Subject: Humanoid for machine tending, 100 a year

We supply automation to machine-tool builders, who sell it as part of their own production cells. Many of those cells were laid out for people, with doors, shelves, tote handles and control panels at human height. Our customers won't rebuild them. We therefore want a full-size walking humanoid robot with two arms and five-fingered hands, which can carry totes and load machines.

It has to walk through a 2.0 m doorway and a 700 mm gap between machines, and reach at least 650 mm from shoulder to fingertip. Each hand carries 15 kg with the arm hanging. Each arm must also lift that load at arm's length for a few seconds at a time. Our service hoists limit the robot to 85 kg, and it will be parked and repaired hanging from one.

The cells have 48 V supplies, so the robot should run on 48 V too. It works an eight-hour shift from its own battery at an average draw of 290 W, and is charged without taking the battery out. The halls are dry, at 5 to 35 °C.

The stop function must be category 1 to IEC 60204-1. A robot that drops its load or falls over when somebody presses the button is no use to us.

This is a premium product. Our customers pay for strength and uptime before price, though they will compare quotes. We need 100 a year. You are a precision machining and assembly shop, and at that number we'll pay for dedicated tooling, beyond simple jigs and cutters, on ten parts at most.

**Design reasoning**

**What the robot has to hold up**

I aim for 75 kg. With 15 kg in each hand, one leg may carry (75 + 30) × 9.81 = 1,030 N. One hand's load is 147 N, and its grip lies 80 mm beyond the wrist. With a 290 mm upper arm and a 280 mm forearm, that is 650 mm from the shoulder.

| Axis | Static need, N m | Rated / peak, N m |
|---|---|---|
| Hip pitch, knee | 1,030 N × 0.20 m = 206 | 135 / 360 |
| Hip roll | 1,030 × 0.118 × cos 45° = 86 | 87 / 217 |
| Ankle pitch | 1,030 × 0.15 = 155 | 96 / 250 |
| Ankle roll | 1,030 × 0.044 = 45 | 35 / 90 |
| Waist roll, one arm out sideways | 147 × 0.85 = 125 | 87 / 229 |
| Shoulder pitch, roll | 147 × 0.65 = 96 | 52 / 120 |
| Arm yaw, elbow bent | 147 × 0.36 = 53 | 31 / 70 |
| Elbow | 147 × 0.36 = 53 | 42 / 109 |
| Forearm roll, wrist bent 45° | 147 × 0.07 = 10 | 10 / 36 |
| Wrist pitch, yaw | 147 × 0.08 = 12 | 9 / 22, 6 / 15 |
| Finger, four sharing a hook | 37 × 0.025 = 0.92 | 0.95 / 1.5 |

Hip yaw (52 / 120), waist yaw (87 / 229), neck (1.5 / 4.8) and thumb swing (0.55 / 0.9) mainly accelerate masses. Their needs remain to be tested.

**Where a rotary drive runs out**

| Choice | Taken | Turned down, and why |
|---|---|---|
| Hip pitch, knee | roller-screw strut, 8,000 N on a 45 mm lever | strain wave unit 110 across and 87 long: its 229 N m leaves 23 for motion |
| Ankle | two calf struts working through rockers and push rods | struts straight to the 68 mm heel lever: about 77 mm of stroke for −45° to 30°, where the strut has 56 |
| Hip roll axis | slanted 45° up and back | level axis: 122 N m on one leg, above the rated 87 |
| Fingers | self-locking worm motors | back-drivable gears: the load drops when current fails |
| Battery | inside the chest | on the back: 12 kg some 165 mm further back, a constant 19 N m |

So hip pitch, knee, ankle, elbow and wrist get struts, and the other main joints get rotary units. That makes 14 of each, plus two neck servos. The slanted hip axis has a price: moving a leg straight sideways takes roll and yaw together.

**Three struts and five rotary units**

At an assumed 80% screw efficiency, thrust is 2π × 0.8 × torque / lead:

- hip and knee: 4.9 N m on a 3 mm lead gives 8.2 kN;
- elbow and calf: 1.2 N m on 1.5 mm gives 4.0 kN;
- wrist: 0.1 N m on 1 mm gives 500 N.

An in-line load cell and an absolute encoder report each strut's force and position.

The rotary units have flanges of 128, 110, 90, 80 and 70 mm. In the waist the 3 N m motor could give 3 × 160 = 480 N m, so the reducer sets the 229 N m limit. The hip strut can tilt the units above it by 360 N m. The hip roll unit therefore has a wide crossed roller bearing for 480 N m. The hip yaw unit gets a second bearing, good for 210 N m, below its own. That leaves at least 150 for its own, which the reducer's maker has yet to confirm. Every rotary unit has a spring-applied brake.

At the ankle, 3,900 N on the rocker's 32 mm lever gives 125 N m a strut, or 250 together. The two rods stand 25 mm either side of centre, so driving them in opposite directions rolls the foot. Pitch and roll share the same thrust: 155 / 250 + 45 / 90 is 112% of the peak, so the controller keeps the load off the foot's corners.

**A skeleton from plate and billet**

The torso is a box of base, side, top and back plates. The battery slides in from the front on two rails. A slanted pelvis plate carries both hip roll units and the waist saddle. Each thigh is two 6 mm plates, 64 mm apart, with both struts between them.

| Pieces | Material | Process at 100 a year | What it asks of the shape |
|---|---|---|---|
| Frames, brackets, rockers | aluminium 7075-T6 | milled from solid | cutter radii inside, few set-ups |
| Foot plate | 7075-T6 | laser-cut, drilled | flat |
| Back plate, skull bracket | 5052-H32 | laser-cut; the bracket bent | even thickness |
| Unit and strut housings | 7075-T6 | turned | round, with drilled holes |
| Pins, axles, rotor shafts | 42CrMo4; rocker axle 16MnCr5 | turned, the most heavily loaded ones hardened | ground seats on shafts and main pins |
| Chest, back, pack, outer thigh and shin covers | PC-ABS | injection-moulded | 2.5 mm walls, shut-offs leaning 3 to 4° |
| Other covers, palms, fingers | PA12; visor in tinted resin | powder-printed; visor resin-printed | reamed pin holes |
| Soles | natural rubber | cut from sheet | flat |

The moulded covers need seven moulds. Everything else gets by with simple jigs and cutters.

Reducers, roller screws, frameless motors, bearings, brakes, sensors, servos, battery and computer are bought.

**Fingers that hold without current**

Each hand has 11 joints and six motors. A spool pulls each finger both ways through a 1 mm tendon, and a crossed tendon bends the tip with it. The hook's 0.92 N m pulls the tendon with 0.92 / 0.0065 = 142 N, a tenth of its 1,400 N strength.

**Leads through turning joints**

Cables pass through the hollow rotary units or loop beside the hinges. Shoulder pitch, arm yaw and forearm roll each have a slack coil at one end of the tube, so the twist spreads over the whole lead. I estimate 200 to 230° a metre against the 360° that the cores are rated for. This still needs a life test.

**Stopping a robot that can't simply go limp**

The stop button tells the computer to set the load down and crouch. Two independent timers cut drive power after about 3 s, whatever the computer does. The rotary brakes then close. The struts have no brakes, and only their windings slow the legs. That could bring the robot down on someone, load and all, so every strut needs a spring-applied brake; it costs length, weight and current. Whether thighs, shanks and arms must grow for it is to be checked, as longer arms would load the shoulders more. The model that follows lacks these brakes and the two changes in the last table, and can't be released before all three are in. Two M10 lifting eyes take the robot's weight when it is parked.

**Building and repairing it**

Units and struts are built and run in first. Hip units go on the pelvis, then thighs, shanks and feet. Waist and torso follow, then arms and head, with the harness threaded as each joint closes. The limbs get their covers as they are built, and the torso gets all of its own but the collar last. With the flank panels and the chest cover off, only six screws and the plugs hold the battery.

**Against the brief**

| Target | Verdict |
|---|---|
| 2.0 m doorway | met: 1,751 mm as it stands, 1,758 with straight legs |
| 700 mm gap | met standing: 510 mm over the shoulders, about 570 with the arms 5° out to clear the hips. That leaves 65 a side for sway while walking; to be tested |
| Reach 650 mm | met: 290 + 280 + 185 = 755 mm |
| 15 kg a hand, arm hanging | missed unless four fingers share the load evenly, and even then to be tested, at 0.92 of 0.95 N m a knuckle. They rarely will, and a dropped load can break a foot, so the finger motors need stronger gears: three fingers alone take 49 × 0.025 = 1.2 N m each. Whether such gears fit into the 20 mm from finger to finger is to be checked |
| 15 kg at arm's length | missed with the elbow straight: the strut's lever is 12 mm there, so 47 N m against 53 plus the forearm's own weight. In such lifts the controller therefore keeps the elbow bent by 20°: the lever is 21 mm there, which gives 82 N m, and the fingertips still reach 744 mm. The shoulder has 24 N m left for the arm's weight; to be tested |
| 85 kg | to be weighed: the mass budget is 75 kg, or 79 with the larger battery, which leaves 6 / 14 = 0.43 kg for each strut brake, less its share of the deeper chest, the stronger finger gears and any longer limbs. At 85 kg the leg loads are 115 / 105 = 1.10 times those above: each axis alone stays under its peak, but the ankle's shared thrust rises from 112% to 123%, which makes keeping off the foot's corners more pressing. Hip roll, at 94 N m on one leg, passes its rated 87, so the robot may stand on one leg only briefly |
| 48 V, 8 h at 290 W | 48 V met; the shift is missed in service: 2,330 / 290 = 8.03 h, and only if a new battery is drained completely. To be tested, with no reserve for ageing. To last until it has faded to 80%, the battery needs 290 × 8 / 0.8 = 2,900 Wh. That takes 12 strings of 13 cells instead of 9, a third more: 4 kg, and a deeper chest, since the bay is full. The strut brakes must be held open within the 290 W, as the rotary units' are: at 5 W each, all 28 take 140 W, so the drivers halve their voltage once they are open, which cuts that to a quarter, 35 W; to be tested |
| Charging in place | met: socket on the back, fed by an outside charger that reaches 54.6 V, since a 48 V supply alone can't fill 13 cells in series |
| Category 1 stop | circuit provided, but missed until the struts have brakes. Brakes can't balance the robot, so the controller must also have the load down and both feet planted within the 3 s; to be tested |
| Parking on a hoist | met: an M10 eye to DIN 580 carries 170 kg at up to 45°, so either of the two would hold 85 kg. The top plate's six M4 screws, good for some 5,000 N each, share 834 N |
| 5 to 35 °C | to be tested: a leg strut gives off an estimated 33 W at rated thrust, in still air and inside covers. How hot its winding gets at 35 °C has to be worked out first; it may need vents in the covers |
| Ten tooled parts | met: seven |
| Uptime | not shown: the lives of roller screws, reducers and tendons have to be calculated for eight-hour shifts, then proved on a rig |
| Premium price | not costed: reducers, roller screws and motors must first be priced for 100 robots a year |

Other weak spots remain. Strut torque falls to about two fifths at the ends of a joint's range, so rising from a deep crouch with a full load needs testing. Standing on one deeply bent leg exceeds the knee's rated torque and can only be brief. At the full 120° the strut's lever is 25 mm, which gives 199 N m against the 206 needed. The hip strut's is 20 mm at the full 100°, which gives about 160. Near either limit the controller must therefore keep both feet on the floor. Without power the robot sinks until its struts have brakes, and can't balance even then, so it mustn't be left standing switched off.

design.py (build123d, millimetres) builds the pieces and their assembly, and ends with product, the parts list, where each made piece names the folder of its shop programs. Its other words: bodies: what moves as one, the first standing still; joins: how the copies of a body hold; joints: a tree, each at 0 in the pose drawn; loops: pins that close a linkage; couples: gears, screws, belts and cables; cables: drawn only; order: each copy with the way it comes from, and how far; show: about six seconds of the product at work; yearly: how many are made in a year; spec: the ratings, loads, sizes and flows of such a product; drives: what moves each axis; tools: tool points with their payload; balances: it walks, flies, swims or balances; tolerances: datums, sizes and fits that matter, by piece. Part 1 of 6:

FILE: design.py
"""Full-size humanoid: 14 strain wave units, 14 roller-screw struts, two neck servos and two tendon hands of 11 joints."""

import math
from bisect import bisect
from collections import defaultdict
from functools import cache
from itertools import accumulate
from typing import NamedTuple

from build123d import *


# Each link is drawn upright about its own joint: x forward, y to the left, z up.
LEFT, RIGHT = 1, -1
SIDES = (LEFT, RIGHT)
X, Y, Z = Vector(1, 0, 0), Vector(0, 1, 0), Vector(0, 0, 1)

# Skeleton
HIP_X, HIP_Y = 4, 118
HIP_SLANT = 45  # the hip roll axis points up and back
THIGH, SHANK, ANKLE_Z = 400, 345, 62
SPINE_X, WAIST_ROLL_Z = -10, 985
SHOULDER_Y, SHOULDER_Z = 200, 1400
UPPER_ARM, FOREARM = 290, 280
NECK_Z = 1545


class ArmPose(NamedTuple):
    pitch: float
    roll: float
    yaw: float
    elbow: float
    twist: float
    wrist_pitch: float
    wrist_yaw: float
    thumb_swing: float
    thumb: float
    fingers: tuple


HIP_BEND, KNEE_BEND, NECK_TURN = 6, 16, -18
ARM_POSES = {LEFT: ArmPose(33, 5, 13, 35, 15, -9, 18, 0, 28, (10, 14, 18, 24)), RIGHT: ArmPose(68, 11, 44, 90, 56, 38, 22, 60, 28, (5, 35, 48, 55))}
ANKLE_BEND = KNEE_BEND - HIP_BEND
HIP_Z = ANKLE_Z + SHANK * math.cos(math.radians(ANKLE_BEND)) + THIGH * math.cos(math.radians(HIP_BEND))

# Each axis: range from upright, speed in degrees a second, rated and peak torque in N m
# A strut's torque is that at its best lever, and falls to two fifths at the ends of the range
# Each range is that of the axis alone; the controller narrows it where limbs would meet, and ankle roll and wrist yaw near the end of their pitch
# A hand carries its 15 kg as a hook with the arm hanging, on four self-locking worms; at reach it is a lift of seconds, between rated and peak torque
AXES = {"waist roll": (-20, 20, 120, 87, 229), "waist yaw": (-60, 60, 180, 87, 229), "neck yaw": (-60, 60, 120, 1.5, 4.8), "neck pitch": (-20, 40, 120, 1.5, 4.8),
        "hip roll": (-20, 35, 240, 87, 217), "hip yaw": (-35, 35, 240, 52, 120), "hip pitch": (-25, 100, 280, 135, 360), "knee": (0, 120, 280, 135, 360),
        "ankle pitch": (-45, 30, 250, 96, 250), "ankle roll": (-20, 20, 250, 35, 90),
        "shoulder pitch": (-60, 170, 240, 52, 120), "shoulder roll": (-10, 130, 240, 52, 120), "arm yaw": (-90, 90, 240, 31, 70), "elbow": (0, 130, 240, 42, 109),
        "forearm roll": (-90, 90, 300, 10, 36), "wrist pitch": (-45, 45, 200, 9, 22), "wrist yaw": (-25, 25, 200, 6, 15),
        "finger": (0, 90, 150, 0.95, 1.5), "thumb swing": (0, 90, 190, 0.55, 0.9)}

# Fits and fasteners. Every thread in metal is set with thread locker.
LEAD_IN, PLAY, PRESS, LIGHT_PRESS, BOND, END_PLAY = 0.5, 0.04, 0.05, 0.03, 0.06, 0.1
DOWEL_FIT = 0.02  # a dowel reamer is this much over or under size
PIN_POSITION = 0.03  # the zone of a flange's pilot and pin holes, which are finished in one set-up
DIAMOND_LAND, DIAMOND_WAIST = 0.4, 0.75  # the widths of a diamond pin's head, as shares of its diameter
PIN_PLAY, BUSH_PLAY, SEAT_PLAY, PRINTED_PLAY = 0.02, 0.05, 0.1, 0.25
SQUARE, DIAGONAL = (0, 90, 180, 270), (45, 135, 225, 315)
PITCH = {2: 0.4, 2.5: 0.45, 3: 0.5, 4: 0.7, 5: 0.8, 6: 1, 8: 1.25, 10: 1.5, 12: 1.75}
CLEARANCE = {2: 2.4, 2.5: 2.9, 3: 3.4, 4: 4.5, 5: 5.5, 6: 6.6}
SCREW_LENGTHS = (12, 16, 20, 25, 30)
CAP_HEADS = {2: (3.8, 1.5), 2.5: (4.5, 2), 3: (5.5, 2.5), 4: (7, 3), 5: (8.5, 4), 6: (10, 5)}  # ISO 4762: head, key
BUTTON_HEADS = {2.5: (4.7, 1.4, 1.5), 3: (5.7, 1.65, 2), 4: (7.6, 2.2, 2.5), 5: (9.5, 2.75, 3), 6: (10.5, 3.3, 4)}  # ISO 7380: head, height, key
TAPPING_HEADS = {2.2: (4.2, 1.8), 2.9: (5.5, 2.4)}
CLIPS = {3: (2.3, 6, 0.6), 5: (4, 9, 0.7), 8: (6, 12, 0.7), 12: (9, 18.5, 1.1)}  # DIN 6799 by shaft: groove, outside, thickness

# The driver boards, one for each of the 28 motors: round in a rotary unit, oblong on the link beside a strut
BOARD_D, BOARD_BORE, BOARD_T, BOARD_HOLES, BOARD_SPACER = 50, 13, 1.6, 43, 3
BUS_PLUGS, BUS_PLUG, BUS_LEAD_H = {"in": (-7.3, 16.5), "out": (7.3, 16.5)}, (14, 5, 11), 8.5  # XT30 2+2, with its angled cable plug on
BRAKE_PLUG, PHASE_HOLES, PHASE_ROW, PHASES_AT = (-18.5, 9), (-11.5, -3, 5.5), -17.5, 21
CODE_TRACK, CODE_DISC, MAGNET_RING, MAGNET_RING_T = 22, 24.4, 17, 1.5


class Driver(NamedTuple):
    """A strut's driver board. Its sockets lie flat and open to its ends; each has x, its end, and the length and height of its lead's way out."""
    piece: str
    wide: float
    long: float
    holes: tuple
    pad: tuple
    plugs: dict

    def screws(self, frame, z=0):
        return [spot(frame, *hole, z) for hole in self.holes]


LEG_DRIVER = Driver("Leg driver", 54, 80, ((-21.5, 0), (21.5, 0)), (-17, 17, -17, 13),
                    {"left bus": (-15, 1, 14, 4), "right bus": (15, 1, 14, 4), "can": (0, 1, 1, 2), "phases": (0, -1, 14, 4), "calf": (19, -1, 10, 2.6), "sensors": (-19, -1, 1, 1.6)})
LIMB_DRIVER = Driver("Limb driver", 41, 44, ((0, -9), (0, 10)), (-8, 8, -6, 7),
                     {"in": (10, -1, 9, 2.6), "phases": (-10, -1, 9, 2.6), "link": (-13.2, 1, 1, 1.6), "out": (13.2, 1, 1, 1.6), "sensors": (0, 1, 1, 1.6)})

# Rotary units
SHAFT_D, SHAFT_BORE, SHAFT_SEAT, SHAFT_STUB, GENERATOR = 17, 13, 19.5, 15, (-13, -8)
TUBE_D, TUBE_BORE, TUBE_BUSH_H, GUIDE_FLANGE, GUIDE_FLANGE_T, GUIDE_L = 12, 10, 1.6, 17, 0.5, 3
WIDE_TUBE_BORE, END_BUSH_D, END_BUSH_GRIP, END_BUSH_GAP = 10.8, 13.5, 2.5, 0.3  # tube 12 x 0.6 to ISO 4200, in the waist and hip roll units, which pass the trunk and the legs' supply
OUTPUT_FLOOR, SEAL_D, SEAL_W, SEAL_TRACK = -7, 21, 3, 14.9
SHAFT_BEARING, SHAFT_BEARING_W, BEARING_LIP = 26, 5, 23.5  # 6803
WAVE_SPRING, WAVE_SPRING_T, WAVE_SPRING_ROOM, WAVE_SPRING_FREE, WAVES = (22, 25.6), 0.3, 1.5, 3, 3
RETAINER_D, RETAINER_BORE, RETAINER_T, RETAINER_GAP, RETAINER_GROOVE = 27, 22.6, 0.65, 4, 0.7  # light retaining ring without lugs for a bore of 26
SHIELD_HUB, SHIELD_HUB_H = 29, 1.5
JOURNAL_GRIP = 0.01  # m5
SHAFT_JOURNAL, STUB_JOURNAL = SHAFT_D + JOURNAL_GRIP, SHAFT_STUB + 0.04  # the stubs are u6 in H7 hubs
SHIELD_T, SHIELD_DOWEL, PILOT_H, SLEEVE_D, SLEEVE_BORE = 6, 2, 2, 4.5, 3.6
BRAKE_PILOT_H, BRAKE_FOOT, BRAKE_SCREWS, BOARD_POSTS = 1.5, 3.3, (135, 315), (0, 180)
STANDOFF, STANDOFF_STUD, STANDOFF_THREAD, CAP_T = 5, 5, 3.5, 1.4
HOOD, HOOD_WALL, HOOD_H, HARNESS_HOLE, HARNESS_BORE = (-15, 15, -19.8, 10.5), 1.6, 20, 18, 10


class Rotary(NamedTuple):
    """A rotary unit along z. Its output face is at 0; depths count from there toward its tail."""
    name: str
    ratio: int
    flange: float
    bolts: float
    screw: float
    angles: tuple
    dowel_angles: tuple
    output: float
    output_bolts: float
    output_screw: float
    output_angles: tuple
    output_dowel: float
    output_dowel_angles: tuple
    pilot: float
    cup: float
    gear: float
    ring: float
    lip: float
    body: float
    shield: float
    stator: float
    rotor: float
    stack: float
    brake: float
    motor_of: str = ""

    core = property(lambda u: u.motor_of or u.name)
    bearing_at = property(lambda u: u.gear + WAVE_SPRING_ROOM - 1)
    brake_d = property(lambda u: u.stator - 1)
    seat = property(lambda u: u.gear + u.lip)
    motor = property(lambda u: u.seat + 1)
    shield_at = property(lambda u: u.motor + u.stack + SHIELD_HUB_H + 0.5)
    bearing_end = property(lambda u: u.shield_at + SHAFT_BEARING_W)
    brake_at = property(lambda u: u.shield_at + SHIELD_T)
    brake_end = property(lambda u: u.brake_at + u.brake)
    shaft_end = property(lambda u: u.brake_end + 0.6)
    board_at = property(lambda u: u.brake_end + 3.4)
    magnet_end = property(lambda u: u.board_at - GUIDE_FLANGE_T - 0.4)
    tube_end = property(lambda u: u.board_at + BOARD_T)
    wide = property(lambda u: u.core == "Large")
    wide_tube_ends = property(lambda u: (GUIDE_FLANGE_T - GUIDE_L - u.board_at - END_BUSH_GAP - END_BUSH_GRIP, PILOT_H + END_BUSH_GRIP))
    cable_hole = property(lambda u: (END_BUSH_D if u.wide else TUBE_D) + 1)
    length = property(lambda u: u.tube_end + STANDOFF + CAP_T)
    collar = property(lambda u: u.flange + 4)
    dowel_length = property(lambda u: 4 * u.screw)
    dowel_end = property(lambda u: (u.dowel_length - u.lip) / 2)
    plug_angle = property(lambda u: u.dowel_angles[1])


# Strain wave sizes 25, 20, 17 and 14; two dowels in each flange and two diamond pins in each output carry the torque
LARGE = Rotary("Large", ratio=160, flange=110, bolts=102, screw=4, angles=tuple(range(0, 360, 60)), dowel_angles=(90, 270),
               output=88, output_bolts=76, output_screw=5, output_angles=(*range(-60, 90, 30), *range(120, 270, 30)), output_dowel=5, output_dowel_angles=(90, 270),
               pilot=60, cup=62, gear=32, ring=22, lip=5, body=90, shield=85, stator=82, rotor=50, stack=20, brake=10)
MEDIUM = Rotary("Medium", ratio=160, flange=90, bolts=84, screw=3, angles=(*range(30, 180, 30), *range(210, 360, 30)), dowel_angles=(0, 180),
                output=72, output_bolts=62, output_screw=4, output_angles=(0, 45, 135, 180, 225, 315), output_dowel=4, output_dowel_angles=(90, 270),
                pilot=45, cup=50, gear=27, ring=19, lip=4, body=74, shield=70, stator=68, rotor=40, stack=15, brake=8)
SLIM = Rotary("Slim", ratio=100, flange=80, bolts=74, screw=3, angles=(60, 120, 240, 300), dowel_angles=(0, 180),
              output=60, output_bolts=44, output_screw=3, output_angles=SQUARE, output_dowel=4, output_dowel_angles=(45, 225),
              pilot=30, cup=40, gear=24, ring=17, lip=3, body=63, shield=60, stator=58, rotor=34, stack=10, brake=6)
SMALL = Rotary("Small", ratio=100, flange=70, bolts=64, screw=3, angles=DIAGONAL, dowel_angles=(0, 180),
               output=52, output_bolts=44, output_screw=3, output_angles=DIAGONAL, output_dowel=3, output_dowel_angles=(0, 180),
               pilot=30, cup=35, gear=21, ring=15, lip=3, body=55, shield=52, stator=50, rotor=29, stack=11, brake=7)
# The hip roll unit has the large one's motor and size of gear in a wider bearing, because the hip strut's 360 N m tilt it
HEAVY = LARGE._replace(name="Heavy", motor_of="Large", ratio=120, flange=128, bolts=120, angles=LARGE.output_angles, output=106, output_bolts=92, output_angles=tuple(range(15, 360, 30)))


class Eye(NamedTuple):
    """A rod end: bushed where its strut swings in one plane, spherical where it swivels."""
    pin: float
    outside: float
    ring: float
    ball: float
    wide: float
    neck: float
    thread: float

    slot = property(lambda e: e.wide / 2 + END_PLAY)
    cell = property(lambda e: 2.4 * e.thread)


class Strut(NamedTuple):
    """A roller-screw strut along z, measured from its rear eye."""
    name: str
    eye: Eye
    closed: float
    stroke: float
    lead: float
    thrust: float
    tail: float
    collar: float
    thread: float
    body: float
    slim: float
    nose: float
    journal: float
    bore: float
    rollers: float
    rod: float
    rear_bearing: tuple
    front_bearing: tuple
    stator: float
    rotor: float
    stack: float
    cable: float
    spanner: tuple
    flat: float = 0
    fins: int = 0

    floor = property(lambda s: s.tail + s.eye.thread)
    nut_at = property(lambda s: s.floor + 3)
    bearing_at = property(lambda s: s.nut_at + 6)
    shoulder = property(lambda s: s.bearing_at + s.rear_bearing[1])
    motor = property(lambda s: s.shoulder + s.cable + 2)
    motor_end = property(lambda s: s.motor + s.stack)
    leads = property(lambda s: (s.shoulder + s.motor) / 2)
    nut_end = property(lambda s: s.nut_at + s.stroke + s.rollers)
    end = property(lambda s: s.nut_end + 1 + s.nose)
    outlet = property(lambda s: s.journal / 2 + 2.6)
    grooves = property(lambda s: [s.motor + k * (FIN_GAP + FIN_T) for k in range(s.fins)])


# Struts
# At rated thrust a leg strut's winding gives off 33 W and a limb strut's 13 W; their finned housings shed that in still air.
# Their eyes have a shoulder and a stud one diameter long. Where an eye can't turn with its rod, a laminated shim is peeled until the eye comes tight at its angle.
GROMMET_D, SENSOR_LEAD, ENCODER_RIM, FIN_GAP, FIN_T, SHIM_T = 2.8, 2, 4, 3, 1.5, 1
LEG_LEADS, LEG_FLAT, LEG_FLAT_AT = 40, 27, 58  # a leg strut's leads leave so many degrees left or right of the thigh's other strut, which a flat on its housing faces
LEG = Strut("Leg", Eye(12, 30, 12, 22, 16, 24, 12), closed=265, stroke=86, lead=3, thrust=8000, tail=26, collar=61, thread=57, body=56, slim=42, nose=14,
            journal=30, bore=25, rollers=30, rod=16, rear_bearing=(55, 9), front_bearing=(37, 4), stator=52, rotor=38, stack=84, cable=5, spanner=(44, 5), fins=13)
LIMB = Strut("Limb", Eye(8, 22, 6, 16, 12, 17, 8), closed=134, stroke=56, lead=1.5, thrust=3900, tail=17, collar=48, thread=44, body=42, slim=32, nose=9,
             journal=20, bore=16.5, rollers=18, rod=12, rear_bearing=(42, 8), front_bearing=(27, 4), stator=38, rotor=27, stack=46, cable=4, spanner=(34, 4), fins=10)
WRIST = Strut("Wrist", Eye(5, 15, 3.5, 11, 9, 12, 4), closed=127, stroke=46, lead=1, thrust=500, tail=12, collar=28, thread=24, body=24, slim=19, nose=6,
              journal=10, bore=8, rollers=12, rod=6, rear_bearing=(22, 6), front_bearing=(15, 3), stator=20, rotor=15, stack=24, cable=2, spanner=(18, 2), flat=0.4)

# Legs, inside the covers
HIP_ROLL_OUT, HIP_YOKE_TOP, YAW_BEARING_W, YAW_BEARING_STEP = 138, 42, 12, 1
HIP_YAW_OUT, FLANGE_T = HIP_YOKE_TOP + YAW_BEARING_W, {"Heavy": 10, "Large": 14, "Medium": 8, "Slim": 5, "Small": 5}
HIP_FLANGE_T, HIP_RING_T, HIP_NECK, HIP_REAR, HIP_WALL, HIP_ARCH, HIP_CABLE_X, HIP_CABLE_LEAN = 12, 18, 27, -48, (-12, 34), (106, 138), -49, 23
HIP_CABLE_D, HIP_SPOT_FACE, HIP_SPOT_DEPTH = 11, 13, 3
LEVER, HIP_LEVER_ANGLE, KNEE_LEVER_ANGLE = 45, 232.5, 32  # from straight up toward the front
HUB_R, HUB_HALF, CHEEK_R, CHEEK_HALF = 17, 31.5, 13, 17
HIP_STOP_LEAN, HIP_HORN, KNEE_STOP_LEAN, KNEE_STOP, KNEE_STOP_R = 27, (-28, 11, 6), 12, (21, 24), 8
HINGE_BEARING, HINGE_BEARING_W = 24, 16  # NKIA 5901
HINGE_CAP_D, HINGE_CAP_T = 20, 4.5
THIGH_HALF, THIGH_PLATE_T = 32, 6
THIGH_WIDE = 2 * (THIGH_HALF + THIGH_PLATE_T)
KNEE_STRUT_EYE, HIP_STRUT_EYE = (55, -93), (-17, -308)
BLOCK_SCREWS, BLOCK_SPIGOT, BLOCK_DOWEL, BLOCK_DOWEL_D, BLOCK_DOWEL_IN = ((-27, -9.5), (-27, 9.5)), 20, (-26, 0), 8, 14
THIGH_BOARD, SHANK_BOARD = (12, -166), (10, -260)
SHANK_HALF, CALF_Y, CALF_EYE, AXLE_D, AXLE_FILLET = 12, 25, (-10, -40), 14, 1
ROCKER_Z, ROCKER_LEVER, ROCKER_HALF, ROCKER_CAP = -200, (-32, 0), 11, 42
HEEL, PUSH_ROD_D, PUSH_ROD_END, PUSH_ROD_STUD, PUSH_ROD_THREAD, TOMMY_HOLE = (-68, -10), 12, 30, 42, 15, 4.2
JAM_NUT, JAM_NUT_T = 13, 4  # ISO 4035 M8
CROSS_PIN, CROSS_BEARING, CROSS_BEARING_W, CROSS_X, CROSS_Y = 10, 14, 10, 11, 15  # HK 1010
CROSS_SEAT, NEEDLE_BORE, NEEDLE_PLAY = CROSS_BEARING - LIGHT_PRESS, CROSS_PIN + 0.03, 0.01  # R6 in light alloy, and h6
CUP_W, CUP_DEPTH = 12, 10.4  # BK 1012
THRUST_WASHER, THRUST_WASHER_T = 18, 1
SOLE_T, FOOT_PLATE_T, FOOT_SENSOR_D, FOOT_SENSOR_T, FOOT_BOLTS, FOOT_BASE_T = 6, 10, 60, 12, 48, 7
FOOT_PLATE_Z = SOLE_T - ANKLE_Z
FOOT_SENSOR_Z = FOOT_PLATE_Z + FOOT_PLATE_T
FOOT_BASE_Z = FOOT_SENSOR_Z + FOOT_SENSOR_T

# Pelvis, torso and neck, inside the covers
PELVIS_T, SADDLE_FOOT, SADDLE_FOOT_T, SADDLE_DOWELS = 12, -41, 15, ((0, -30), (0, 30))
SADDLE_SCREWS, SADDLE_FOOT_SCREWS = ((-1, -14), (-1, 14), (14, -46), (14, 46)), ((-33, -46), (-33, -27), (-33, 27), (-33, 46))
INERTIAL_AT, INERTIAL_SCREWS = -19, 16
PELVIS_BOARD, PELVIS_HOLES, PELVIS_BOARD_X, PELVIS_SPACER = (84, 40), (76, 32), -19, 18
PELVIS_PLUGS = {"trunk": (0, 13), "can": (0, -15.5), "waist": (0, -7), "left leg": (-25, 13.5), "right leg": (25, 13.5), "left hip": (-25, -7), "right hip": (25, -7),
                "inertial": (-26, 3)}
WAIST_ROLL_OUT, WAIST_YAW_OUT, RING_T = -25, 1062, 10
WAIST_WEB_T, WAIST_TOP_T, WAIST_FILLET, WAIST_HAUNCH, WAIST_HAUNCH_HALF, WAIST_YAW_SCREWS = 18, 15, 8.5, (22, 42), 26, (0, 30, 60, 120, 150, 180, 240, 300, 330)
SHOULDER_OUT, FRAME_T, FRAME_X, BACK_PLATE_T = 140, 8, 62, 3
FRAME_Y = SHOULDER_OUT - MEDIUM.seat
FRAME_Z0, FRAME_Z1 = WAIST_YAW_OUT + LARGE.seat + RING_T, 1455
BASE_SCREWS, TOP_SCREWS, BACK_SCREWS, LIFTING_EYE, EYE_BOSS = (-14, 6, 26), (-30, -14, 2), (1200, 1395), (22, 108), 10
BATTERY_Z0, BATTERY_Z1, BATTERY_FRONT = 1178, 1348, 102
BATTERY_PLAY, BATTERY_EAR_T, BATTERY_SCREWS, RAIL, RAIL_SCREWS = 0.5, 4, (1222, 1265, 1308), 10, (-42, 46)
RESISTOR_AT, RESISTOR, RESISTOR_HOLES = (-2, -39), (70, 40, 18), ((-31, 0), (31, 0))
COMPUTER_Z, COMPUTER, COMPUTER_HOLES = 1352, 110, 100
POWER_Z, POWER_BOARD, POWER_HOLES, POWER_SPACER = 1250, (152, 84), (120, 74), 5
POWER_PLUGS = {"battery": (32, -33), "legs": (0, -33), "converter": (-39, -36), "service": (-50, -26), "coil": (56, -26), "left arm": (-66, 8), "right arm": (66, 8), "waist": (-17, -24),
               "legs can": (-20.5, -33), "resistor": (68, 26), "stop": (-4, 24), "computer": (6, 36), "head": (-26, 36), "left fan": (-46, 37), "right fan": (46, 37), "thermostat": (33, 37)}
CONTACTOR_AT, CONVERTER_AT, SUPPLY_SCREWS = (-34, 1186), (34, 1186), 26
FAN, FAN_HOLES, FAN_AT, FAN_X, INTAKE_Z, STOP_Z, STOP_X, SWITCH_Y = 50, 40, (32, 1345), -165, 1216, 1270, -171, 43
PANEL_HOLE, PANEL_THREAD, PANEL_DEPTH = 22.3, 22, 30  # IEC 60947-5-1
SERVO_W, SERVO_L, SERVO_H, SERVO_NOSE, HORN_D, HORN_T, HORN_BOLTS = 28.5, 46.5, 34, 11.25, 20.5, 2, 16
HORN_GRIP = 4.2  # the screws fill the horn's threads and stop short of the case
SERVO_FACE_HOLES, SERVO_END_HOLES = ((-18, -11), (-18, 11), (-32, -11), (-32, 11)), ((-8, -12), (-8, 12), (8, -12), (8, 12))
SKULL_T, SKULL_X, SKULL_HALF, SKULL_TOP, CAMERA_Z, CAMERA_HOLES = 3, 50, 30, 112, 97, 45
CAMERA_SPACER, LENS_Y, LENS_OPENING = 6, 25, 24
AMPLIFIER_Z, AMPLIFIER, AMPLIFIER_HOLES = 82, (44, 18, 10), ((-18, 0), (18, 0))
SKULL_Z, SKULL_GROMMET_X, SKULL_GROMMET_D = SERVO_L - SERVO_NOSE, -30, 14

# Arms, inside the covers
SHOULDER_ROLL_OUT, ARM_YAW_OUT, FOREARM_OUT, ARM_RING_T, YOKE_RING_T, YOKE_NECK = 35, -111, -110, 8, 16, 26
YOKE_WEB_T = 14
ARM_HALF, ARM_PLATE_T, ELBOW_STRUT_EYE, ARM_DOWEL, ARM_SCREWS, ARM_BOARD = 25, 6, (-10, -128), (10, -128), ((-10, -119.5), (10, -119.5)), -194
ELBOW_LEVER, ELBOW_LEVER_ANGLE, ELBOW_R, ELBOW_BUSH, ELBOW_LEG = 28, -25, 12, 12, (29, 35)
ELBOW_HEEL, ELBOW_STOP, ELBOW_STOP_LEAN = (-19, 5, 4), (8, 20), 6
FOREARM_HALF, FOREARM_SPINE, WRIST_STRUT_EYE, WRIST_STRUT_Y, FOREARM_BOARDS = 8, (5, 16), (-12, -130), 15, (-147, -213)
WRIST_LEVER, WRIST_X, WRIST_Y, WRIST_R, WRIST_CHEEK, WRIST_AXLE_D = 22, 10, 8, 7.5, 4.1, 8
WRIST_PITCH_PIN, WRIST_YAW_PIN, WRIST_YAW_PIN_L, WRIST_BUSH, WRIST_FRONT, WRIST_LEAN = 8, 5, 32, 10, 17, 3
HAND_FLANGE_Z, HAND_BOLTS, HAND_PILOT, HAND_SENSOR_D, HAND_SENSOR_T = -18, 31.5, 20, 42, 13  # ISO 9409-1-31.5-4-M5

# Hands
FINGERS = {"index": 30, "middle": 10, "ring": -10, "little": -30}
KNUCKLE_Z, PROXIMAL, DISTAL, FINGER_W, FINGER_R, FINGER_PIN, FINGER_GAP = -115, 36, 34, 17, 7.5, 3, 0.3
THUMB_AT, THUMB_REACH, THUMB_HUB = (24.5, 24, -68), 30, 10
# Inside the hands
ROOT_TONGUE, TIP_TONGUE, DRIVE_LANE, CROSSED_LANE, LANE_W = (-0.2, 5.5), (-4.5, 4.5), 2.6, -2.4, 2.2
THUMB_INSERT_D, THUMB_INSERT_T, THUMB_FAN, KNUCKLE_DRUM, KNUCKLE_HALF = 12, 7, 55, 12, 40
TENDON_D, TENDON_HOLE = 1, 1.8  # braided UHMWPE, 1400 N
FLEXOR, EXTENSOR = 1, -1
TAIL_X, PAD_LEAD_X, PHALANX_LEDGE, TIP_LEDGE = {FLEXOR: 1.7, EXTENSOR: -3.5}, 5.5, -17.5, -11
FERRULE_D, FERRULE_L, FERRULE_BORE, TAIL_ROOM = 4, 2.5, 4.3, 10.5
SPRING_WIRE, SPRING_COILS, SPRING_FREE, SPRING_FITTED = 0.5, 6, 9, 6
GEAR_HEAD, GEARMOTOR_NOSE, MOTOR_CAN, MOTOR_CAN_L, MOTOR_SHAFT, MOTOR_FLAT, MOTOR_SHIFT = (23, 22, 12), 9, 16, 20, 4, 0.5, 2
SPOOL_D, SPOOL_DRUM, SPOOL_GROOVE, SPOOL_T, SPOOL_GAP, SPOOL_HITCH, HITCH_HOLE, KNOT_ROOM = 15, 6, (1, 3.4), 7, 0.5, 4.6, 2.2, (4.2, 2.3)
BED_ROOM = 0.3  # under a gearmotor, so that the hand back always seats on the palm
PALM_SPLIT, SPOOL_Z, THUMB_SPOOL, HAND_DRIVER, HAND_LEAD = -GEAR_HEAD[1] / 2, -94, (0, 16, -52), (-19, 19, -76, -48), (-13, -7)
HAND_SCREWS = ((-23.5, -83), (36.5, -83), (-30, -54.5), (30, -54.5))

# Covers
WALL, SEAM, BOSS_D, BOSS_FLOOR, BOSS_TAPER, RECESS, PROUD, GLUE_GAP = 2.5, 0.4, 10, 3, 4, 1, 0.8, 0.2
SHUT_OFF, NOTCH_SHUT_OFF = 3, 4  # the lean of a moulded edge along which cavity and core shut on each other
SHIN_SEAM = 0.8  # it has room for what is left of the gates
THIGH_FIXINGS, SHIN_FIXINGS = ((47, -130), (6, -345), (-10, -30), (10, -30)), ((26, -100), (5, -291))
SHOULDER_FIXINGS, ARM_FIXINGS, ELBOW_FIXINGS, FOREARM_FIXINGS = (-9, 9), (-150, -236), (-52, -68), (-172.5, -230)
CHEST_FIXINGS, BACK_FIXINGS, PACK_FIXINGS, BELLY_FIXING = (1195, 1335), ((97, 1225), (97, 1378)), ((71, 1169), (68, 1410)), 14
FLANK_FIXINGS, SHOE_FIXINGS, FACE_FIXING = (1200, 1265), (72, 174), (18, 54)
PELVIS_FIXING, HEAD_FIXING, COWL_FIXING, GUARD_FIXING, KNEE_FIXING, COLLAR_FIXING = (-17, 52), (18, 66), (20, 22), (16, -20), (29, 4), 40
YOKE_OPENING, YOKE_OPENING_Z, PACK_OPENING_AT, THIGH_EDGE_AT, SHIN_EDGE_AT = (80, 124), 1474, 30, 32, 40
HEAD_SEAM, COLLAR_X, COLLAR_D, COLLAR_TOP, ARM_HOLE, EYE_HOLE = -32, 14, 140, 1476, 96, 37
EAR_AT, EAR_D, HIP_CAP_D, ELBOW_CAP_D, ELBOW_EAR_R = (10, 95), 70, 112, 46, 33
EAR_Y, HIP_CAP_Y, ELBOW_CAP_Y, COWL_R, GUARD_R, THIGH_TOP = 78.5, 77.5, 45.5, 78, 43, -103
WAIST_COWL_D, WAIST_COWL_X, WAIST_COWL_ANGLES = 124, (-128, -62), (150, 210)
PELVIS_COVER_HALF, PELVIS_COVER_R, PELVIS_COVER_TOP, PELVIS_GROMMET = 46, 8, 33, (-8, 66)
GROOVE, FOREARM_GROOVES, EAR_GROOVE_D, CHIN_GROOVE, INSTEP, FLANK_RIM, BROW_HOLES = 1.5, (-161, -206), 116, 22, 96, 13, (20, 126)
KNEE_FACET, KNEE_FACET_T, SHOULDER_WINDOW, SHOULDER_VENT = ((36, -70), (20, 70)), 2, -40, (32, -8)

# Skins. A row: height, back, front, half width (or y of right edge, left edge and crest), fullness (2 an ellipse, 4 nearly square; or front and back), x of the widest line.
TORSO_ROWS = ((1050, -78, 101, 108, 2.5, 0), (1100, -88, 104, 122, (2.6, 2.4), 0), (1170, -102, 108, 131, 2.6, 0), (1270, -108, 117, 136, 2.6, 0), (1350, -108, 119, 137, 2.6, 0),
              (1410, -100, 108, 137, 2.7, 0), (1448, -82, 80, 136, 2.9, 0), (1470, -58, 54, 131, 3.2, 0), (1480, -36, 34, 122, 3.2, 0))
BELLY_ROWS = ((922, 14, 54, 26, 2.4, 30), (940, -16, 70, 51, 2.4, 24), (966, -44, 83, 70, 2.5, 12), (1010, -66, 93, 88, 2.8, -14), (1060, -80, 97, 104, 3, -30),
              (1100, -88, 98, 115.6, 3.25, -30), (1176, -102, 102, 126, 3.25, -30))
PACK_ROWS = ((0, 1136, 1442, 90, 5), (55, 1138, 1440, 88, 5), (85, 1146, 1424, 84, 5), (103, 1172, 1404, 77, 5), (113, 1200, 1386, 64, 5))  # from the back plate rearward
HEAD_ROWS = ((-18, -38, 82, 50, 2.6), (5, -56, 92, 60, 2.6), (45, -82, 99, 71, 2.5), (95, -99, 102, 77, 2.4), (130, -98, 101, 77, 2.4), (160, -86, 92, 70, 2.3),
             (185, -62, 70, 54, 2.2), (199, -34, 42, 32, 2.1), (205, -6, 14, 9, 2))
THIGH_ROWS = ((-404, -30, 58, 49, 3.4), (-350, -36, 68, 51, 3.4), (-285, -53, 76, (-53, 54, 0), 3.2), (-200, -63, 86, (-55, 59, 0), 3), (-115, -85, 90, (-57, 67, 0), 3),
              (-50, -110, 95, (-57, 76, 6), 3), (0, -121, 99, (-57, 78, 10), 3), (45, -116, 94, (-50, 76, 13), 3), (78, -92, 72, (-36, 70, 17), 3), (98, -58, 40, (-16, 61, 22), 3),
              (108, -28, 10, (6, 48, 27), 3))
SHIN_ROWS = ((-308, -24, 38, 29, (2.2, 3), 2), (-270, -26, 42, 30, (2.2, 3), 0), (-205, -34, 50, 43, (2.1, 3), -4), (-130, -56, 54, 52, (2, 3.4), -14),
             (-50, -56, 58, 54, (2.2, 3.4), -12), (5, -44, 58, 51, (2.4, 3.4), -6))
KNEE_ROWS = ((-84, -30, 62, 44, 2.4), (-55, -40, 72, 53, 2.5), (0, -44, 68, 54, 2.8), (45, -36, 60, 48, 2.8), (82, -24, 52, 38, 2.6))
SHOE_ROWS = ((0, -86, 204, 52, (2.5, 3.6), 110), (14, -85, 201, 51, (2.5, 3.6), 110), (25, -83, 192, 49, (2.5, 3.6), 105), (34, -79, 166, 45, (2.4, 3.4), 85),
             (43, -68, 116, 36, (2.3, 3), 50), (50, -46, 72, 22, (2.2, 2.6), 25))
SHOULDER_ROWS = ((-113, -47, 47, 46, 2.3), (-60, -56, 56, 51, 2.9), (-10, -61, 61, 55, 3.8), (15, -61, 61, 53, 4), (35, -59, 59, 42, 4), (47, -54, 54, 27, 4), (53, -37, 37, 9, 4))
ARM_ROWS = ((-292, -48, 38, 39, 2.8), (-240, -48, 41, 42.5, 2.9), (-180, -47, 44, 46.5, 2.9), (-116, -46, 46, 46, 2.3))
ELBOW_ROWS = ((-111, -43, 43, 43, 2.1), (-70, -44, 44, 45, 2.5), (-30, -46, 44, 46, 3.4), (10, -46, 44, 46, 4), (42, -44, 42, 45, 4))
FOREARM_ROWS = ((-258, -33, 27, 31, 2.8), (-215, -38, 34, 38, 2.8), (-160, -42, 41, 42, 2.4), (-113, -43, 43, 43, 2.1))
PALM_ROWS = ((-107, -14.5, 14.5, 44, 6.5), (-85, -17.5, 16, 45, 5.5), (-55, -20, 17.5, 42, 4), (-31, -21, 21, 28, 2.6))


# ---------------------------------------------------------------- Sketches and features

def outline(*corners):
    """A polygon through (u, v), or (u, v, radius) where the corner is rounded."""
    with BuildSketch() as sketch:
        Polygon(*[corner[:2] for corner in corners], align=None)
        for u, v, radius in (corner for corner in corners if len(corner) > 2 and corner[2]):
            fillet(sketch.vertices().sort_by_distance((u, v, 0))[0], radius)
    return sketch.sketch


def oblong(u0, u1, v0, v1, radius=0):
    return outline((u0, v0, radius), (u1, v0, radius), (u1, v1, radius), (u0, v1, radius))


def symmetric(*corners):
    """An outline from its right half."""
    return outline(*corners, *[(-corner[0], *corner[1:]) for corner in corners[::-1] if corner[0]])


def disc(d, *centres):
    with BuildSketch() as sketch:
        with Locations(*(centres or [(0, 0)])):
            Circle(d / 2)
    return sketch.sketch


def hexagon(across_flats):
    with BuildSketch() as sketch:
        RegularPolygon(across_flats / 2, 6, major_radius=False)
    return sketch.sketch


def belt(*circles):
    """The outline of a belt laid anticlockwise round circles (u, v, radius); it passes inside those of negative radius."""
    runs = []
    for (u0, v0, r0), (u1, v1, r1) in zip(circles, circles[1:] + circles[:1]):
        heading = math.atan2(v1 - v0, u1 - u0) + math.asin((r0 - r1) / math.hypot(u1 - u0, v1 - v0))
        out = Vector(math.sin(heading), -math.cos(heading))
        runs.append((Vector(u0, v0) + out * r0, Vector(u1, v1) + out * r1))
    with BuildSketch() as sketch:
        with BuildLine():
            for (start, end), (following, _) in zip(runs, runs[1:] + runs[:1]):
                Line(start, end)
                TangentArc(end, following, tangent=end - start)
        make_face()
    return sketch.sketch


def blend(sketch, radius, *corners):
    """Rounds the inside corners nearest to those points, as an end mill leaves them."""
    with BuildSketch() as blended:
        add(sketch)
        fillet([blended.vertices().sort_by_distance((*corner, 0))[0] for corner in corners], radius)
    return blended.sketch


def across(sketch, y0, y1, mode=Mode.ADD):
    """Extrudes a sketch in x and z from y0 to y1."""
    extrude(Plane.XZ.offset(-y0) * sketch, y1 - y0, dir=Y, mode=mode)


def lengthwise(sketch, x0, x1, mode=Mode.ADD):
    """Extrudes a sketch in y and z from x0 to x1."""
    extrude(Plane.YZ.offset(x0) * sketch, x1 - x0, dir=X, mode=mode)


def upright(sketch, z0, z1, mode=Mode.ADD):
    """Extrudes a sketch in x and y from z0 to z1."""
    extrude(Plane.XY.offset(z0) * sketch, z1 - z0, dir=Z, mode=mode)


def half_section(*corners):
    """The half section of a round part, through (diameter, z), or (diameter, z, chamfer)."""
    spots, points = [Vector(corner[0] / 2, corner[1]) for corner in corners], []
    for k, (corner, spot) in enumerate(zip(corners, spots)):
        neighbours = (spots[k - 1], spots[(k + 1) % len(spots)])
        points += [spot + (other - spot).normalized() * corner[2] for other in neighbours] if len(corner) > 2 and corner[2] else [spot]
    return Plane.XZ * outline(*[(point.X, point.Y) for point in points])


def turn(*corners, at=(0, 0, 0), way=Z, mode=Mode.ADD):
    revolve(Plane(at, z_dir=way) * half_section(*corners), Axis(at, way), mode=mode)


def tube(outside, inside, z0, z1, mode=Mode.ADD):
    turn((inside, z0), (outside, z0), (outside, z1), (inside, z1), mode=mode)


def sink(spots, way, *corners):
    """Cuts a hole of that half section at each spot."""
    with BuildPart() as hole:
        turn(*corners)
    add([Plane(spot, z_dir=way) * hole.part for spot in spots], mode=Mode.SUBTRACT)


def drill(spots, way, d, depth):
    sink(spots, way, (0, 0), (d, 0), (d, depth), (0, depth))


def ream(spots, way, d, depth, through=False):
    """A fitted bore with a lead-in at its mouth, and at its far end if it goes through."""
    far = [(d, depth - LEAD_IN), (d + 2 * LEAD_IN, depth)] if through else [(d, depth)]
    sink(spots, way, (0, 0), (d + 2 * LEAD_IN, 0), (d, LEAD_IN), *far, (0, depth))


def drill_point(spots, way, d, depth):
    """The cone that a drill leaves beyond that depth."""
    sink(spots, way, (0, depth), (d, depth), (0, depth + 0.3 * d))


def tap(spots, way, m, depth):
    """A blind thread, with its core hole three pitches deeper."""
    core, floor = m - PITCH[m], depth + 3 * PITCH[m]
    sink(spots, way, (0, 0), (m, 0), (m, depth), (core, depth), (core, floor), (0, floor + 0.3 * core))


def polar(radius, angle):
    return radius * math.cos(math.radians(angle)), radius * math.sin(math.radians(angle))


def lever(length, angle):
    """x and z of a lever's pin, its angle counted from straight up toward the front."""
    return polar(length, angle)[::-1]


def side_spot(xz, y=0):
    return Vector(xz[0], y, xz[1])


def pair(x, y, z):
    return [(x, side * y, z) for side in SIDES]


def spot(frame, *point):
    return (frame * Pos(*point or (0, 0, 0))).position


def heading(frame, way=Z):
    return spot(frame, *way) - frame.position


def bolt_circle(d, angles, z=0, frame=Location()):
    return [spot(frame, *polar(d / 2, angle), z) for angle in angles]


def on_side(xz, y, side=LEFT, up=1):
    """The frame of a board on a link's side, with its y up or down."""
    return Plane(side_spot(xz, side * y), x_dir=-side * up * X, z_dir=side * Y).location


def grid(wide, high):
    return [(a * wide / 2, b * high / 2) for a in SIDES for b in SIDES]


def seat_dowel_holes(unit, frame):
    ream(bolt_circle(unit.bolts, unit.dowel_angles, -unit.seat, frame), -heading(frame), unit.screw + DOWEL_FIT, unit.dowel_end + 0.5)


def unit_seat(unit, frame, thick, bore_depth=None):
    """The bore, threads and dowel holes of the ring that carries a rotary unit."""
    ream([spot(frame, 0, 0, -unit.seat)], -heading(frame), unit.body, bore_depth or thick)
    threads = bolt_circle(unit.bolts, unit.angles, -unit.seat, frame)
    if thick > 4 * unit.screw:
        tap(threads, -heading(frame), unit.screw, 3 * unit.screw)
    else:
        drill(threads, -heading(frame), unit.screw, thick)
    seat_dowel_holes(unit, frame)


def output_holes(unit, frame, angles=None):
    """The holes for cable, screws and dowels of a flange on a rotary unit's output."""
    drill([spot(frame, 0, 0, -PILOT_H)], heading(frame), unit.cable_hole, PILOT_H + FLANGE_T[unit.name])
    drill(bolt_circle(unit.output_bolts, angles or unit.output_angles, 0, frame), heading(frame), CLEARANCE[unit.output_screw], FLANGE_T[unit.name])
    ream(bolt_circle(unit.output_bolts, unit.output_dowel_angles, 0, frame), heading(frame), unit.output_dowel + DOWEL_FIT, unit.output_dowel + 0.5)


def output_face(unit, frame, angles=None, sunk=0):
    """A flange's holes and the recess for the output's pilot. Where more metal lies behind the flange, the screws' heads are sunk so far into it."""
    ream([frame.position], heading(frame), unit.pilot, PILOT_H + 0.3)
    output_holes(unit, frame, angles)
    if sunk:
        drill(bolt_circle(unit.output_bolts, angles or unit.output_angles, FLANGE_T[unit.name], frame), heading(frame), CAP_HEADS[unit.output_screw][0] + 1, sunk)


# Where the rotary units and levers sit in their links
DOWN, FORWARD = Rot(180, 0, 0), Rot(0, 90, 0)
OUTWARD = {side: Rot(-90 * side, 0, 0) for side in SIDES}
SLANT = Rot(0, -HIP_SLANT, 0)
HIP_ROLL_UNIT = SLANT * Pos(0, 0, HIP_ROLL_OUT) * DOWN
HIP_YAW_UNIT = Pos(0, 0, HIP_YAW_OUT) * DOWN
FLOOR = Rot(0, 0, -90)  # the robot faces -y
PELVIS = FLOOR * Pos(HIP_X, 0, HIP_Z) * SLANT * Pos(0, 0, HIP_ROLL_OUT + HEAVY.seat)
WAIST = FLOOR * Pos(SPINE_X, 0, WAIST_ROLL_Z)
TORSO = FLOOR * Pos(SPINE_X, 0, 0)
WAIST_ROLL_UNIT = Pos(WAIST_ROLL_OUT, 0, 0) * FORWARD
WAIST_YAW_UNIT = Pos(0, 0, WAIST_YAW_OUT) * DOWN * Rot(0, 0, 30)
SHOULDER_ROLL_UNIT = Pos(SHOULDER_ROLL_OUT, 0, 0) * FORWARD * Rot(0, 0, 90)
ARM_YAW_UNIT = Pos(0, 0, ARM_YAW_OUT) * DOWN
FOREARM_UNIT = Pos(0, 0, FOREARM_OUT) * DOWN
WAIST_FLANGE, HIP_YOKE_FLANGE = Pos(0, 0, -WAIST_ROLL_Z) * WAIST_YAW_UNIT, HIP_YAW_UNIT * Pos(0, 0, YAW_BEARING_W)
SHOULDER_FLANGE, FOREARM_FLANGE = Pos(0, SHOULDER_OUT - SHOULDER_Y, 0) * OUTWARD[LEFT], FOREARM_UNIT * Rot(0, 0, 90)
PELVIS_BOARD_AT = Pos(PELVIS_BOARD_X, 0, PELVIS_T + PELVIS_SPACER) * Rot(0, 0, -90)
RESISTOR_SEAT = Pos(*RESISTOR_AT, FRAME_Z1) * DOWN
AMPLIFIER_SEAT = Plane((-SKULL_X - SKULL_T, 0, AMPLIFIER_Z), x_dir=-Y, z_dir=-X).location
THUMB_ROOT = Plane((0, THUMB_REACH, 0), x_dir=-Z, z_dir=-Y).location
FOREARM_DRIVERS = [Plane((FOREARM_SPINE[1], 0, z), x_dir=way * Y, z_dir=X).location for z, way in zip(FOREARM_BOARDS, SIDES)]
HIP_PIN, KNEE_PIN, ELBOW_PIN = lever(LEVER, HIP_LEVER_ANGLE), lever(LEVER, KNEE_LEVER_ANGLE), lever(ELBOW_LEVER, ELBOW_LEVER_ANGLE)


# ---------------------------------------------------------------- Lofted skins

CROWN = 0.15  # the share of an ellipse in each section, which gives its flanks their draft


def quarter(depth, half, full):
    """Seven even points on a quarter of a crowned superellipse, from (0, half) to (depth, 0)."""
    def swell(share):
        return CROWN * share + (1 - CROWN) * round(share, 12) ** (2 / (1.25 * full - 0.5))

    fine = [Vector(depth * swell(math.sin(k * math.pi / 400)), half * swell(math.cos(k * math.pi / 400))) for k in range(201)]
    run = [0, *accumulate((b - a).length for a, b in zip(fine, fine[1:]))]
    spots = [(bisect(run, s := run[-1] * k / 6) - 1, s) for k in range(1, 6)]
    return [fine[0], *(fine[i] + (fine[i + 1] - fine[i]) * ((s - run[i]) / (run[i + 1] - run[i])) for i, s in spots), fine[-1]]


def skin_section(z, back, front, right, left, crest, full_front, full_back, widest):
    """A front and a rear half that meet at the widest line."""
    edges = []
    for depth, full in ((front - widest, full_front), (back - widest, full_back)):
        points = [point + (widest, crest, z) for point in quarter(depth, left - crest, full) + quarter(depth, right - crest, full)[-2::-1]]
        ways = [X * math.copysign((points[1] - points[0]).length, depth), X * math.copysign((points[-2] - points[-1]).length, -depth)]
        edges.append(Edge.make_spline(points, ways, parameters=list(range(13)), scale=False))
    return Wire(edges)

def written_out(row):
    z, back, front, wide, full = row[:5]
    return (z, back, front, *(wide if isinstance(wide, tuple) else (-wide, wide, 0)), *(full if isinstance(full, tuple) else (full, full)), row[5] if len(row) > 5 else (back + front) / 2)


def even(rows, count=18):
    """Rows at even steps, on curves that pass through the given ones without overshoot."""
    steps = [math.hypot(b[0] - a[0], max(abs(v - u) for u, v in zip(a[1:5], b[1:5]))) for a, b in zip(rows, rows[1:])]
    rates = [[(v - u) / h for u, v in zip(a, b)] for a, b, h in zip(rows, rows[1:], steps)]
    slopes = [rates[0], *([2 * p * q / (p + q) if p * q > 0 else 0 for p, q in zip(a, b)] for a, b in zip(rates, rates[1:])), rates[-1]]
    out = []
    for i in range(count):
        s, k = i * sum(steps) / (count - 1), 0
        while k < len(steps) - 1 and s > steps[k]:
            s, k = s - steps[k], k + 1
        t, h = s / steps[k], steps[k]
        out.append([(1 + 2 * t) * (1 - t) ** 2 * a + t * (1 - t) ** 2 * h * p + t * t * (3 - 2 * t) * b + t * t * (t - 1) * h * q
                    for a, b, p, q in zip(rows[k], rows[k + 1], slopes[k], slopes[k + 1])])
    return out


@cache
def skin(rows, under=0.0, closed=(False, False)):
    """The smooth solid through the rows, or the one that lies so far under it and runs past the ends (bottom, top) that aren't closed."""
    rows = [list(written_out(row)) for row in rows]
    if under:
        near = [(rows[max(k - 1, 0)], rows[min(k + 1, len(rows) - 1)]) for k in range(len(rows))]
        leans = [[math.atan2(b[i] - a[i], b[0] - a[0]) * (-1) ** i for i in range(1, 5)] for a, b in near]
        drops = [under * math.sin(sum(lean) / 4) for lean in leans]
        drops[0], drops[-1] = under if closed[0] else -1, -under if closed[1] else 1
        rows = [[r[0] + drop, *(r[i] - (-1) ** i * (under / math.cos(a) - drop * math.tan(a)) for i, a in zip(range(1, 5), lean)), *r[5:]]
                for r, lean, drop in zip(rows, leans, drops)]
    return Solid.make_loft([skin_section(*row) for row in even(rows)])


# ---------------------------------------------------------------- Standard parts

def make_ring(outside, inside, z0, z1):
    with BuildPart() as ring:
        tube(outside, inside, z0, z1)
    return ring.part


def race(bore, outside, wide, play):
    """Where the rings of a floating bearing meet. The row of balls, which holds the outer ring in place, is drawn as a rib"""
    d, near, far = bore + 0.32 * (outside - bore) + play, wide / 4 - play / 2, 3 * wide / 4 + play / 2
    return (d, 0), (d, near), (d + wide / 2, near), (d + wide / 2, far), (d, far), (d, wide)


def make_floating_ring(bore, outside, wide, outer):
    seat = outside if outer else bore
    with BuildPart() as ring:
        turn((seat, wide), (seat, 0), *race(bore, outside, wide, 0.1 * outer))
    return ring.part


def make_wave_spring():
    """It is squeezed to half its free height; its crests are drawn 0.2 into the housing's lip."""
    high, steps = WAVE_SPRING_ROOM + 0.2 - WAVE_SPRING_T, range(0, 360, 15)
    with BuildLine() as rims:
        for d in WAVE_SPRING:
            Spline(*[(*polar(d / 2, angle), high * math.sin(math.radians(WAVES * angle / 2)) ** 2) for angle in steps], periodic=True)
    with BuildPart() as spring:
        add(Solid.extrude(Face.make_surface_from_curves(*rims.edges()), WAVE_SPRING_T * Z))
    return spring.part


def make_retaining_ring():
    with BuildPart() as ring:
        tube(RETAINER_D, RETAINER_BORE, 0, RETAINER_T)
        upright(oblong(0, RETAINER_D, -RETAINER_GAP / 2, RETAINER_GAP / 2), 0, RETAINER_T, Mode.SUBTRACT)
    return ring.part


def make_inner_ring(bore, outside, wide):
    return make_ring(bore + 0.32 * (outside - bore), bore, 0, wide)


def make_outer_ring(bore, outside, wide):
    return make_ring(outside, bore + 0.32 * (outside - bore) + 0.1, 0, wide)


def make_hinge_inner_ring():
    return make_inner_ring(LEG.eye.pin, HINGE_BEARING, HINGE_BEARING_W + THIGH_HALF - HUB_HALF)  # in one with the shim that sets its end play


def make_cap_screw(m, length):
    head, key = CAP_HEADS[m]
    with BuildPart() as screw:
        turn((0, -length), (m, -length), (m, 0), (head, 0), (head, m), (0, m))
        upright(hexagon(key), m / 2, m, Mode.SUBTRACT)
    return screw.part


def make_button_screw(m, length):
    head, high, key = BUTTON_HEADS[m]
    with BuildPart() as screw:
        turn((0, -length), (m, -length), (m, 0), (head, 0), (0.9 * head, 0.4 * high), (0.45 * head, high), (0, high))
        upright(hexagon(key), high / 3, high, Mode.SUBTRACT)
    return screw.part


def make_countersunk_screw(m, length):
    with BuildPart() as screw:
        turn((0, -length), (m, -length), (m, -0.62 * m), (2.24 * m, 0), (0, 0))
        upright(hexagon(BUTTON_HEADS[m][2]), -0.4 * m, 0, Mode.SUBTRACT)
    return screw.part


def make_tapping_screw(d, length):
    head, high = TAPPING_HEADS[d]
    with BuildPart() as screw:
        turn((0, -length), (0.2 * d, -length), (d, 0.8 * d - length), (d, 0), (head, 0), (head, high, 0.4 * high), (0, high))
    return screw.part


def make_dowel(d, length):
    with BuildPart() as dowel:
        turn((0, 0), (d, 0, d / 10), (d, length, d / 10), (0, length))
    return dowel.part


def make_diamond_pin(d):
    """Its round half, m6, is pressed in. Its head, f7, is relieved along x."""
    land, waist = DIAMOND_LAND * d / 2, DIAMOND_WAIST * d / 2
    with BuildPart() as pin:
        turn((0, 0), (d, 0, d / 10), (d, d), (d - PIN_PLAY, d), (d - PIN_PLAY, 2 * d, d / 10), (0, 2 * d))
        for side in SIDES:
            upright(outline((side * land, -d / 2), (side * d, 0), (side * land, d / 2), (side * waist, 0)), d, 2 * d, Mode.SUBTRACT)
    return pin.part


def make_clip(shaft):
    groove, outside, thick = CLIPS[shaft]
    with BuildPart() as clip:
        tube(outside, groove, 0, thick)
        upright(oblong(0, outside, -0.42 * groove, 0.42 * groove), 0, thick, Mode.SUBTRACT)
    return clip.part


def clip_end(d, at):
    """The half section of a pin's end, from its clip groove on."""
    groove, _, thick = CLIPS[round(d)]
    end = at + thick + 1.5
    return [(d, at), (groove, at), (groove, at + thick + 0.05), (d, at + thick + 0.05), (d, end, LEAD_IN), (0, end)]


def both_ends(end):
    return [*[(corner[0], -corner[1], *corner[2:]) for corner in end[::-1]], *end]


def make_pin(d, grip, fit=JOURNAL_GRIP):
    """A headed pin, kept by an E-clip. Pressed into its cheeks, it leaves the turning to the bush."""
    with BuildPart() as pin:
        turn((0, -2), (d + 3, -2, LEAD_IN), (d + 3, 0), (d + fit, 0), *clip_end(d + fit, grip + END_PLAY))
    return pin.part


def make_hinge_pin():
    """It ends short of the far thigh plate's face, so that its screw and cap clamp both plates, the inner rings and the spacer."""
    d, end = LEG.eye.pin + JOURNAL_GRIP, THIGH_WIDE - 0.4
    with BuildPart() as pin:
        turn((0, -3), (HINGE_CAP_D, -3, LEAD_IN), (HINGE_CAP_D, 0), (d, 0), (d, end, LEAD_IN), (0, end))
        tap([(0, 0, end)], -Z, 6, 13)
    return pin.part


def make_hinge_cap():
    with BuildPart() as cap:
        turn((CLEARANCE[6], 0), (HINGE_CAP_D, 0), (HINGE_CAP_D, HINGE_CAP_T, LEAD_IN), (CLEARANCE[6], HINGE_CAP_T, 1.12 * 6 - CLEARANCE[6] / 2))
    return cap.part


def make_hinge_spacer():
    half = HUB_HALF - HINGE_BEARING_W
    with BuildPart() as spacer:
        turn((LEG.eye.pin + 0.2, -half), (15.6, -half), (15.6, half, 0.3), (LEG.eye.pin + 0.2, half))
    return spacer.part


def make_eye_axle(d, eye, y, root=0):
    """Pressed into a link, it carries a rod end on each side; root is the fillet at the foot of each stub."""
    stub, shoulder = eye.pin - PIN_PLAY, y - eye.wide / 2
    with BuildPart() as axle:
        turn(*both_ends([(d + (PRESS if d > 10 else LIGHT_PRESS), shoulder, LEAD_IN), (stub, shoulder), *clip_end(stub, y + eye.slot)]))
        if root:
            fillet(axle.edges().filter_by(GeomType.CIRCLE).filter_by_position(Axis.Z, -y, y).sort_by(SortBy.RADIUS)[:2], root)
    return axle.part


def make_knuckle_rod():
    with BuildPart() as rod:
        turn(*both_ends(clip_end(FINGER_PIN, KNUCKLE_HALF + END_PLAY)))
    return rod.part


def make_oblong_board(wide, long, holes, d):
    with BuildPart() as board:
        upright(oblong(-wide / 2, wide / 2, -long / 2, long / 2), 0, BOARD_T)
        drill([(*at, 0) for at in holes], Z, d, BOARD_T)
    return board.part


def make_strut_driver(driver):
    return make_oblong_board(driver.wide, driver.long, driver.holes, 2.7)


def make_gap_pad(driver):
    """It leads the bridge's heat into the link, and is drawn squeezed."""
    with BuildPart() as pad:
        upright(oblong(*driver.pad), 0, BOARD_SPACER)
    return pad.part


def make_driver_board():
    with BuildPart() as board:
        tube(BOARD_D, BOARD_BORE, 0, BOARD_T)
        drill(bolt_circle(BOARD_HOLES, (0, 180)), Z, 2.7, BOARD_T)
        drill([(x, PHASE_ROW, 0) for x in PHASE_HOLES], Z, 1.9, BOARD_T)
    return board.part


# ---------------------------------------------------------------- Rotary unit

def make_housing(u):
    """The front bearing floats in its seat, where a wave spring under the lip pushes the shaft back onto the fixed one."""
    nose, end, seat = 7 - u.gear, -u.shield_at - 4, SHAFT_BEARING + PIN_PLAY
    with BuildPart() as housing:
        turn((WAVE_SPRING[0], nose), (32, nose, LEAD_IN), (32, 1.5 - u.gear), (u.output + 0.2 - PLAY, 1.5 - u.gear, LEAD_IN), (u.output + 0.2 - PLAY, -u.gear),
             (u.flange, -u.gear, LEAD_IN), (u.flange, -u.seat, LEAD_IN), (u.body - SEAT_PLAY, -u.seat), (u.body - SEAT_PLAY, end, 0.4),
             (u.shield, end, 0.4), (u.shield, -u.shield_at), (u.stator, -u.shield_at, 0.3), (u.stator, -u.motor), (u.stator - 4, -u.motor), (u.stator - 4, -u.seat),
             (seat, -u.seat, LEAD_IN), (seat, nose - 1), (WAVE_SPRING[0], nose - 1))
        drill(bolt_circle(u.bolts, u.angles, -u.gear), -Z, CLEARANCE[u.screw], u.lip)
        ream(bolt_circle(u.bolts, u.dowel_angles, -u.gear), -Z, u.screw + DOWEL_FIT, u.lip)
        drill(bolt_circle(u.body, (u.plug_angle,), -u.shield_at - SHIELD_DOWEL), Vector(*polar(-1, u.plug_angle)), SHIELD_DOWEL + 0.05, 4)
    return housing.part


def make_rotor_shaft(u):
    """The wave generator is pressed onto one stub up to a shoulder, and the brake disc onto the other up to the rear bearing. Its nose runs in the seal that keeps the grease out of its bore."""
    (front, hub), nose, rear = GENERATOR, OUTPUT_FLOOR + SEAL_W - 0.5, 0.2 - u.bearing_end
    with BuildPart() as shaft:
        turn((SHAFT_BORE, nose), (SEAL_TRACK, nose, 0.4), (SEAL_TRACK, hub + 0.3), (STUB_JOURNAL, hub), (STUB_JOURNAL, front), (SHAFT_JOURNAL, front, 0.3),
             (SHAFT_JOURNAL, -u.bearing_at), (SHAFT_SEAT, -u.bearing_at), (SHAFT_SEAT, -u.seat), (22, -u.seat), (22, -u.motor), (SHAFT_SEAT, -u.motor),
             (SHAFT_SEAT, -u.shield_at, 0.3), (SHAFT_JOURNAL, -u.shield_at), (SHAFT_JOURNAL, rear, 0.3), (STUB_JOURNAL, rear), (STUB_JOURNAL, -u.shaft_end, LEAD_IN), (SHAFT_BORE, -u.shaft_end))
    return shaft.part


def make_shaft_seal():
    """Its lip is drawn a little into the shaft."""
    with BuildPart() as seal:
        turn((SEAL_D + PRESS, 0), (SEAL_D + PRESS, SEAL_W, 0.3), (SHAFT_STUB + 1, SEAL_W), (SEAL_TRACK - 0.1, 0.8), (SHAFT_STUB + 0.6, 0))
    return seal.part


def shield_dowel(u, inside=0):
    """On the plugs' side it clocks the end shield in the housing, and takes the brake's torque."""
    return [(0, inside - u.shield / 2, -u.shield_at - SHIELD_DOWEL)]


def make_end_shield(u):
    """Its rim centres the brake. The fixed bearing lies in an H7 seat between a lip and a retaining ring, and takes the wave generator's thrust either way."""
    hub, floor, rim = SHIELD_HUB_H - u.shield_at, -u.bearing_end, -u.brake_at - BRAKE_PILOT_H
    with BuildPart() as shield:
        turn((SHAFT_BEARING, hub, 0.3), (SHIELD_HUB, hub), (SHIELD_HUB, -u.shield_at), (u.shield + PRESS, -u.shield_at, 0.3), (u.shield + PRESS, rim), (u.brake_d, rim, 0.3),
             (u.brake_d, -u.brake_at), (BEARING_LIP, -u.brake_at), (BEARING_LIP, floor), (SHAFT_BEARING, floor))
        tube(RETAINER_D, SHAFT_BEARING, -u.shield_at, RETAINER_GROOVE - u.shield_at, Mode.SUBTRACT)
        drill(bolt_circle(BOARD_HOLES, BRAKE_SCREWS, -u.brake_at), Z, 2.5, SHIELD_T)
        drill(bolt_circle(u.stator - 8, (90,), -u.brake_at), Z, SLEEVE_D, SHIELD_T)  # for the phase leads
        drill(shield_dowel(u, -1), Y, SHIELD_DOWEL + 0.05, 5)
        drill_point(shield_dowel(u), Y, SHIELD_DOWEL + 0.05, 4)
    return shield.part
